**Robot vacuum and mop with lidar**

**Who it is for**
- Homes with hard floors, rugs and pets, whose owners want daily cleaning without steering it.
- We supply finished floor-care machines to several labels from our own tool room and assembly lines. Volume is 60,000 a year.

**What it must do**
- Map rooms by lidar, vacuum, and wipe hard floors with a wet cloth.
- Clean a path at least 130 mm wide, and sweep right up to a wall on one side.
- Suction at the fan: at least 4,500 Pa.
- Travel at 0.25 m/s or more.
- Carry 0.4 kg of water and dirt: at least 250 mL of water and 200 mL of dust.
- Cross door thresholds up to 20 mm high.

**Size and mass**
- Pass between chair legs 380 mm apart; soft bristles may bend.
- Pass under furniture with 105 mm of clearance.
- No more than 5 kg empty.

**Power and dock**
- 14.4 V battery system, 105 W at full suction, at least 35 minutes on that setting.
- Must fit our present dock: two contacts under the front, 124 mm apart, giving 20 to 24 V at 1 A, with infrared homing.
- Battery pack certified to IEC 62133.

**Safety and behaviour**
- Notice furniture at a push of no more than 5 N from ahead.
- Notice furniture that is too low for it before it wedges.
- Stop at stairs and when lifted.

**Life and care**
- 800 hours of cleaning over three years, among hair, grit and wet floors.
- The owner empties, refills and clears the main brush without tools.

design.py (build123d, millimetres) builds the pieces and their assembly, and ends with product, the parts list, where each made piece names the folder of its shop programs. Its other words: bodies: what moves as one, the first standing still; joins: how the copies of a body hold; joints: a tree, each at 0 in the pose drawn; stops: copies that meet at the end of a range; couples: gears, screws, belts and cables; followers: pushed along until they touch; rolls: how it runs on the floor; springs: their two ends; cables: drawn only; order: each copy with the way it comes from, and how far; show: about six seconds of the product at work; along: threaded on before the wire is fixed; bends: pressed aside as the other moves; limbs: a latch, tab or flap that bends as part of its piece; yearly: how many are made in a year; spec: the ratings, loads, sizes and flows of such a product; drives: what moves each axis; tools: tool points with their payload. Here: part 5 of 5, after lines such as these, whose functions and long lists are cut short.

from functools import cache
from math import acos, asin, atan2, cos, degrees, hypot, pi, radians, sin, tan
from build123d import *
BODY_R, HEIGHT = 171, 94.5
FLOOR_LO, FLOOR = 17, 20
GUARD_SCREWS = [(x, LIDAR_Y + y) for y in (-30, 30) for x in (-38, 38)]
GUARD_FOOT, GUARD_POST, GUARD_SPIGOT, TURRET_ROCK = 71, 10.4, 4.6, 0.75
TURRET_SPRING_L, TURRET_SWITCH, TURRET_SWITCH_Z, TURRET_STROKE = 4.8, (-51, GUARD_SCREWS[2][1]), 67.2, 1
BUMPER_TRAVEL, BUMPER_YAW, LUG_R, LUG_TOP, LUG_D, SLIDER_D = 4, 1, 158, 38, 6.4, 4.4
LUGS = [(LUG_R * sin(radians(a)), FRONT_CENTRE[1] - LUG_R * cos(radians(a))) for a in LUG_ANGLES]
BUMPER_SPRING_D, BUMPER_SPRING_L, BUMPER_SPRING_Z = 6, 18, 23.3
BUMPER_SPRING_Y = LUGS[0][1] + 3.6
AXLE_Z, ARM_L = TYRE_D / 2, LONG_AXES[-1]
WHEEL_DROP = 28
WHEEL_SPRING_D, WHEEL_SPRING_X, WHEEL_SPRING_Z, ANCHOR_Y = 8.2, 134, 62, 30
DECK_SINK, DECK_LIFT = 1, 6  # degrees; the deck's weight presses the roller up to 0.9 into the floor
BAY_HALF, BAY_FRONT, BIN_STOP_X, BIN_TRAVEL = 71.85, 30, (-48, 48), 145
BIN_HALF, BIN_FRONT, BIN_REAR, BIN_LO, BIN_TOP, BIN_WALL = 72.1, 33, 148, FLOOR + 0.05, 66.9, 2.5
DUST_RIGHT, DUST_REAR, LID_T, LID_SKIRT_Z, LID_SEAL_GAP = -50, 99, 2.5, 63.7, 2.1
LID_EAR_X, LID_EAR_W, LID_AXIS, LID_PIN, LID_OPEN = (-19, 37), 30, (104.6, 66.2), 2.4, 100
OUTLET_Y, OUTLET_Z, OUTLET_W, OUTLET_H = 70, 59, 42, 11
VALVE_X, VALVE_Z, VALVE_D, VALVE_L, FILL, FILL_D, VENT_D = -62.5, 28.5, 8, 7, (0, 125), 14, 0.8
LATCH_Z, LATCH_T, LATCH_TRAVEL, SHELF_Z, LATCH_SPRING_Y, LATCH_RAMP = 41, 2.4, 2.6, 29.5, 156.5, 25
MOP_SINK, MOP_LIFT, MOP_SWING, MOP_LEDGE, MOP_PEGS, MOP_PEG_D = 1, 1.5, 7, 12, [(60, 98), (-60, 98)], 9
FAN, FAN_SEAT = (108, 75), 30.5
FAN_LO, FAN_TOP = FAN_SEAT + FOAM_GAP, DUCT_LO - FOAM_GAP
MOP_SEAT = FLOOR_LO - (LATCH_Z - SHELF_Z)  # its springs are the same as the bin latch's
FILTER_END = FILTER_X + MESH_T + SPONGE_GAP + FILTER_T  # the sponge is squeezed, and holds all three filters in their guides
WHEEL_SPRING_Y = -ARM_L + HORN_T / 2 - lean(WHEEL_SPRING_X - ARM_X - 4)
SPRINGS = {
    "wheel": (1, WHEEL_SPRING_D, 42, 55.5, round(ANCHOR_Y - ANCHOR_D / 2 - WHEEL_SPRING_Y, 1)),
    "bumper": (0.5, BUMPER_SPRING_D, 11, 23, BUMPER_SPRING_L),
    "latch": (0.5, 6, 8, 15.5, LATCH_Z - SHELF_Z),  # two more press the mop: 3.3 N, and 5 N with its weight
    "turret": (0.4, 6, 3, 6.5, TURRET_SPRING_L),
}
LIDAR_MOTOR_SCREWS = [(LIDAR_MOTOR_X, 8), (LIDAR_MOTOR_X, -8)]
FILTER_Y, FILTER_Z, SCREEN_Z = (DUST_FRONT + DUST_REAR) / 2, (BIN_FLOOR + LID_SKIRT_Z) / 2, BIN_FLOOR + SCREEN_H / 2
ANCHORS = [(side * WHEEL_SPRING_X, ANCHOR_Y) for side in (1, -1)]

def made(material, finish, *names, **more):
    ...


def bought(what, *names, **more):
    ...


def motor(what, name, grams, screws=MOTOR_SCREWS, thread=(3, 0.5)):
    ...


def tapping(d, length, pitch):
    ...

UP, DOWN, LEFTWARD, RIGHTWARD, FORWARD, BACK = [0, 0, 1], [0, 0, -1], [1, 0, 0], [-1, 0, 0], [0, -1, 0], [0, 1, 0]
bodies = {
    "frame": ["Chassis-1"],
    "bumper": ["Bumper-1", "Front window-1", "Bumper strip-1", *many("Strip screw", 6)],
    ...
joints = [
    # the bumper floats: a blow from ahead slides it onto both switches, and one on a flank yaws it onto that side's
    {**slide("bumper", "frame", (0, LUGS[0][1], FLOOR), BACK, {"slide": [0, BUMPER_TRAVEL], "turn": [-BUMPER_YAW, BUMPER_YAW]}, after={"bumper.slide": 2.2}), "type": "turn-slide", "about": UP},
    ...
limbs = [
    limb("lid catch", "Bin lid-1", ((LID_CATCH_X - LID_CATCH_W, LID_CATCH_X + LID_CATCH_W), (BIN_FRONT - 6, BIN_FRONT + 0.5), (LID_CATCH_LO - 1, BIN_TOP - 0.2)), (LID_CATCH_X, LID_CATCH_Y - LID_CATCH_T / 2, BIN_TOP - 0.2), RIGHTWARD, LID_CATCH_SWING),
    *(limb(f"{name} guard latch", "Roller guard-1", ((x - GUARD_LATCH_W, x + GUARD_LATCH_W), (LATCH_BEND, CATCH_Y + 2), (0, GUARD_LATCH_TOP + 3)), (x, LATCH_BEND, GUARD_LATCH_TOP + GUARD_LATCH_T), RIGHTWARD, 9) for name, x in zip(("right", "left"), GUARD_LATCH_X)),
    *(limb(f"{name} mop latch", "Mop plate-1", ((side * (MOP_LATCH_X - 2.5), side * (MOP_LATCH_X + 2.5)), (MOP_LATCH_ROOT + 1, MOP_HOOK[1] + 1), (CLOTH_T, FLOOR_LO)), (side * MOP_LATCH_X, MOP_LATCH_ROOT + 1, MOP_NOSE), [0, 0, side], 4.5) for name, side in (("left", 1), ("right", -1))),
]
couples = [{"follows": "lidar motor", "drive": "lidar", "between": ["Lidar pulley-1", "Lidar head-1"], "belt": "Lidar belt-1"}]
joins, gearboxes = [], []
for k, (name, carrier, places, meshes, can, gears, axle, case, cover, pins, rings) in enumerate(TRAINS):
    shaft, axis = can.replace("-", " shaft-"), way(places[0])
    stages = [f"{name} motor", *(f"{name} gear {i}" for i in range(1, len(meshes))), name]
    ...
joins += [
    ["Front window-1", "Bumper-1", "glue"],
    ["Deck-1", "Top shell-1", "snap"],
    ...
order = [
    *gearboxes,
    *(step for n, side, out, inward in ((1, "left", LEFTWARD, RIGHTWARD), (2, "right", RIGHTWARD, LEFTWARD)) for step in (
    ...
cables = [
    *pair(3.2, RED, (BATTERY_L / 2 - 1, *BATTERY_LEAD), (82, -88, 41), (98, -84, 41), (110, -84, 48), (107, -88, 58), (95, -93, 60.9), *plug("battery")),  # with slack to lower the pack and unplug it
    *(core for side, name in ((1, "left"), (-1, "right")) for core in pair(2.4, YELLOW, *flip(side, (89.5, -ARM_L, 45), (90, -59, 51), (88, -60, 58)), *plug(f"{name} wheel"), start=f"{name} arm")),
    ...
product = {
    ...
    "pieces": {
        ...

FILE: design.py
        **made("FR4", "#1f6b3a plastic", "Main board", "Key board"),
        **bought("TAPPING 2.9x9.5", "Shell screw", "Cover screw", "Housing screw", "Duct screw", "Pump screw"),
        **bought("TAPPING 2.9x13", "Pivot screw"),
        **bought("washer-head thread-forming screw 2.9 x 9.5, head 9", "Anchor screw", grams=0.9, **tapping(2.9, 9.5, 1.1)),
        **bought("washer-head thread-forming screw 2.2 x 6.5, head 7, stainless", "Guard screw", "Lid screw", grams=0.45, **tapping(2.2, 6.5, 0.8)),
        **bought("TAPPING 2.2x9.5", "Strip screw", "Side drive screw", "Lidar screw"),
        **bought("TAPPING 2.2x6.5", "Case screw", "Brush screw", "Coupling screw", "Roller drive screw", "Board screw", "Key screw"),
        **bought("ISO7045 M3x8", "Wheel screw"),  # the three machine screws come with a thread-locking patch
        **bought("ISO7045 M3x5", "Motor screw"),
        **bought("ISO7045 M2x5", "Lidar motor screw"),
        **bought("hardened needle roller 2 x 14.8", "Gear pin", finish="steel", material="bearing steel 100Cr6", grams=0.36),
        **bought("round wire snap ring for a 4 mm shaft, wire 0.4", "Stem clip", finish="steel", material="spring steel", grams=0.01, flexible=True),
        **bought("BEARING 686", "Inner ring", "Outer ring"),
        **bought("MAGNET 6x3", "Magnet"),
        **motor("brushed DC motor, size 370, 14.4 V 6 W, 4400 rpm, 4.2 mN m (stall 20), with Hall encoder", "Wheel motor", 64),
        **motor("brushed DC motor, size 370, 14.4 V 3 W, 8800 rpm, 1.6 mN m (stall 12)", "Side motor", 54),
        **motor("brushed DC motor 28 x 38, 14.4 V 20 W, 12000 rpm, 9 mN m (stall 50)", "Roller motor", 88),
        **motor("brushed DC motor, size 300, 5 V 0.4 W, 2000 rpm, 0.8 mN m", "Lidar motor", 22, [(0, y) for _, y in LIDAR_MOTOR_SCREWS], (2, 0.4)),
        **bought("triangulation lidar scanner 5 V 1.5 W, 8 m, with ball bearing, encoder, power coils and optical link", "Lidar base", "Lidar head", finish="#101012 plastic", material="ABS", grams=85),
        **bought("brushless suction motor with impeller, volute and driver, 14.4 V 65 W, 5000 Pa, 38000 rpm", "Fan", finish="#303032 plastic", material="PA6-GF30", grams=110),
        **bought("brushless suction motor with impeller, volute and driver, 14.4 V 65 W, 5000 Pa, 38000 rpm", "Impeller", finish="#d8d8d0 plastic", material="PA6-GF30", grams=9),
        **bought("lithium-ion battery pack 14.4 V 5800 mAh, 4S2P 18650, with protection board and thermistor", "Battery", finish="#2f62b8 plastic", grams=420),
        **bought("peristaltic water pump 12 V 1.5 W, 5 mL/min", "Pump", finish="white plastic", material="PP", grams=55),
        **bought("round NBR belt 65 x 1.5", "Lidar belt", finish="black rubber", material="rubber NBR", grams=0.5),  # stretched by 5% as fitted
        **bought("silicone grommet with self-closing slit valve, for an 8 mm hole and a 3.6 mm spigot", "Tank valve", finish="#3c78c8 plastic", material="silicone", grams=0.4),
        **bought("nylon bristle tuft", "Bristle tuft", finish="#4a4a4c plastic", material="PA6", grams=0.4, flexible=True),
        **bought("nylon strip brush", "Bristle strip", finish="#8a8a8c plastic", material="PA6", grams=3),
        **bought("pleated filter 57.5 x 35 x 14", "Fine filter", finish="white plastic", material="paper", grams=14),
        **bought("nylon mesh screen in a frame 62.5 x 40.4", "Mesh filter", finish="#c8c8c8 plastic", material="PA6", grams=3),
        **bought("hook and loop tape 16 wide", "Hook tape", finish="#c8c8c8 plastic", material="fabric", grams=2),
        **bought("bulkhead hose barb for 2 x 4 tube", "Water spigot", finish="white plastic", material="ABS", grams=0.4),
        **bought("drip nozzle with barb for 2 x 4 tube", "Drip nozzle", finish="white plastic", material="ABS", grams=0.3),
        **bought("infrared cliff sensor module 3.3 V", "Cliff sensor", finish="#3a1418 plastic", material="PC", grams=3),
        **bought("infrared wall sensor module 3.3 V", "Wall sensor", finish="#141416 plastic", material="PC", grams=5),
        **bought("infrared dock receiver and obstacle sensor module 3.3 V", "Dock receiver", finish="#141416 plastic", material="PC", grams=7),
        **bought("slotted optical switch 3.3 V", "Bumper switch", finish="#141416 plastic", material="PC", grams=2),
        **bought("clip-in detector switch 30 V 0.1 A, stroke 2.5, trips at 1", "Drop switch", finish="#303032 plastic", material="PA6", grams=1),
        **bought("clip-in detector switch 30 V 0.1 A, stroke 2.5, trips at 1", "Drop switch button", finish="#b8281e plastic", material="PA6", grams=0.02),
        **bought("clip-in detector switch 30 V 0.1 A, stroke 1, trips at 0.25", "Turret switch", finish="#303032 plastic", material="PA6", grams=1),
        **bought("clip-in detector switch 30 V 0.1 A, stroke 1, trips at 0.25", "Turret switch button", finish="#b8281e plastic", material="PA6", grams=0.02),
        **bought("clip-in spring-pin connector, 2 x 6 ways at 2.54, 2 A a pin", "Contact block", finish="#141416 plastic", material="PA6", grams=3),
        **bought("target connector for spring pins, 2 x 6 ways at 2.54", "Contact plate", finish="#141416 plastic", material="PA6", grams=1),
        **bought("Hall switch module 3.3 V", "Hall sensor", finish="#1f6b3a plastic", material="PC", grams=1),
        **bought("tact switch 6 x 6 x 4.3, 1.6 N", "Key switch", "Key switch button", finish="#303032 plastic", material="PA6", grams=0.15),
        **bought("loudspeaker 28 mm, 8 ohm 1 W", "Speaker", finish="zinc steel", material="steel", grams=9),
    },
    "bodies": bodies,
    "joins": joins,
    "joints": joints,
    "limbs": limbs,
    "couples": couples,
    "stops": [
        *({"joint": "bumper.slide", "at": end, "between": ["Bumper strip-1", "Chassis-1"]} for end in (0, BUMPER_TRAVEL)),
        {"joint": "turret", "at": 0, "between": ["Turret guard-1", "Guard screw-3"]},
        {"joint": "turret", "at": TURRET_ROCK, "between": ["Turret guard-1", "Top shell-1"]},
        *({"joint": "mop", "at": end, "between": ["Mop plate-1", "Bottom cover-1"]} for end in (-MOP_SINK, MOP_LIFT)),
        *({"joint": f"{side.lower()} arm", "at": end, "between": [f"{side} arm-1", f"{side} wheel housing-1"]} for side in ("Left", "Right") for end in (0, WHEEL_DROP)),
        {"joint": "brush deck", "at": -DECK_SINK, "between": ["Brush deck-1", "Chassis-1"]},
        {"joint": "brush deck", "at": DECK_LIFT, "between": ["Brush deck-1", "Top shell-1"]},
        {"joint": "bin", "at": 0, "between": ["Bin-1", "Chassis-1"]},
        {"joint": "bin lid", "at": 0, "between": ["Bin lid-1", "Bin-1"]},
        {"joint": "bin lid", "at": LID_OPEN, "between": ["Bin lid-1", "Tank lid-1"]},
        *({"joint": "bin latch", "at": end, "between": ["Bin latch-1", "Bin fascia-1"]} for end in (0, LATCH_TRAVEL)),
    ],
    "followers": [
        {"joint": "turret switch", "between": ["Turret switch button-1", "Turret guard-1"], "toward": -1},
        *({"joint": name, "between": [f"Key switch button-{n}", "Key pad-1"], "toward": -1} for n, name in ((1, "power key"), (2, "home key"))),
        *({"joint": f"{side.lower()} drop switch", "between": [f"Drop switch button-{n}", f"{side} arm-1"], "toward": -1} for n, side in ((1, "Left"), (2, "Right"))),
    ],
    "bends": [["Bellows-1", "Brush deck-1"]],
    "springs": [
        *({"copy": f"Wheel spring-{n + 1}", "from": [arm, [x, WHEEL_SPRING_Y, WHEEL_SPRING_Z]], "to": ["frame", [x, WHEEL_SPRING_Y + SPRINGS["wheel"][-1], WHEEL_SPRING_Z]]} for n, (arm, (x, _)) in enumerate(zip(("left arm", "right arm"), ANCHORS))),
        *({"copy": f"Bumper spring-{n + 1}", "from": ["bumper", [x, BUMPER_SPRING_Y, BUMPER_SPRING_Z]], "to": ["frame", [x, BUMPER_SPRING_Y + BUMPER_SPRING_L, BUMPER_SPRING_Z]]} for n, (x, _) in enumerate(LUGS[:2])),
        *({"copy": f"Turret spring-{n + 1}", "from": ["frame", [x, y, GUARD_FOOT - TURRET_SPRING_L]], "to": ["turret", [x, y, GUARD_FOOT]]} for n, (x, y) in enumerate(GUARD_SCREWS[2:])),
        *({"copy": f"Mop spring-{n + 1}", "from": ["mop", [x, y, MOP_SEAT]], "to": ["frame", [x, y, FLOOR_LO]]} for n, (x, y) in enumerate(MOP_PEGS)),
        {"copy": "Latch spring-1", "from": ["bin", [0, LATCH_SPRING_Y, SHELF_Z]], "to": ["bin latch", [0, LATCH_SPRING_Y, LATCH_Z]]},
    ],
    "rolls": {"along": FORWARD, "wheels": [["left wheel", "Tyre-1"], ["right wheel", "Tyre-2"], ["caster roller", "Caster roller-1"]]},
    "drives": [
        *({"joint": f"{side} wheel", "by": [f"Wheel motor-{n}", f"Wheel motor shaft-{n}"], "rated": 0.15, "peak": 0.7, "speed": 510} for n, side in ((1, "left"), (2, "right"))),
        {"joint": "roller", "by": ["Roller motor-1", "Roller motor shaft-1"], "rated": 0.06, "peak": 0.3, "speed": 7800},
        {"joint": "side brush", "by": ["Side motor-1", "Side motor shaft-1"], "rated": 0.05, "peak": 0.4, "speed": 1020},
        {"joint": "lidar", "by": ["Lidar motor-1", "Lidar motor shaft-1"], "rated": 0.004, "peak": 0.008, "speed": 1980},
        {"joint": "fan", "by": ["Fan-1", "Impeller-1"], "rated": 0.012, "peak": 0.018, "speed": 228000},
    ],
    # 300 mL of water and the dust; under this load, with the mop off, the robot leans 0.2 degrees onto its rear roller
    "tools": [{"on": "Bin-1", "at": [0, DUST_REAR, AXLE_Z], "payload_kg": 0.4}],
    "cables": cables,
    "order": order,
    "show": [
        {"move": {"lidar": 720, "fan": 1440, "keys": 1.2}, "seconds": 1},
        {"move": {"roll": 350, "lidar": 2880, "fan": 5760, "roller": 2880, "side brush": 1080, "keys": 0}, "seconds": 2.5, "steady": True},
        {"move": {"roll": 380, "bumper.slide": 2.2, "brush deck": 4, "mop": MOP_LIFT, "lidar": 3240, "fan": 6480, "roller": 3240, "side brush": 1260}, "seconds": 0.4},
        {"move": {"bumper.turn": BUMPER_YAW, "turret": TURRET_ROCK, "lidar": 3500, "fan": 7000, "roller": 3500, "side brush": 1350}, "seconds": 0.3},
        {"move": {"roll": 370, "bumper.turn": 0, "turret": 0, "lidar": 3760, "fan": 7520, "roller": 3760, "side brush": 1440}, "seconds": 0.3},
        {"move": {"roll": 150, "bumper.slide": 0, "brush deck": 0, "mop": 0, "caster": 180, "lidar": 5040, "fan": 10080, "roller": 5400, "side brush": 1980}, "seconds": 1.8},
    ],
    "spec": {
        "size": [2 * BODY_R, 2 * BODY_R, HEIGHT], "grams": 4300, "volts": 14.4, "watts": 105,
        "flows": [
            {"of": "air", "in": [FILTER_END + 4, OUTLET_Y, FILTER_Z], "out": [FAN[0] - 19, FAN[1] + 35, (FAN_LO + FAN_TOP) / 2]},  # from the fine filter to the muffler
            {"of": "water", "in": [VALVE_X, BIN_FRONT + 12, VALVE_Z], "out": [VALVE_X, BAY_FRONT - 11, VALVE_Z]},  # from the tank to the pump's tube
        ],
    },
}
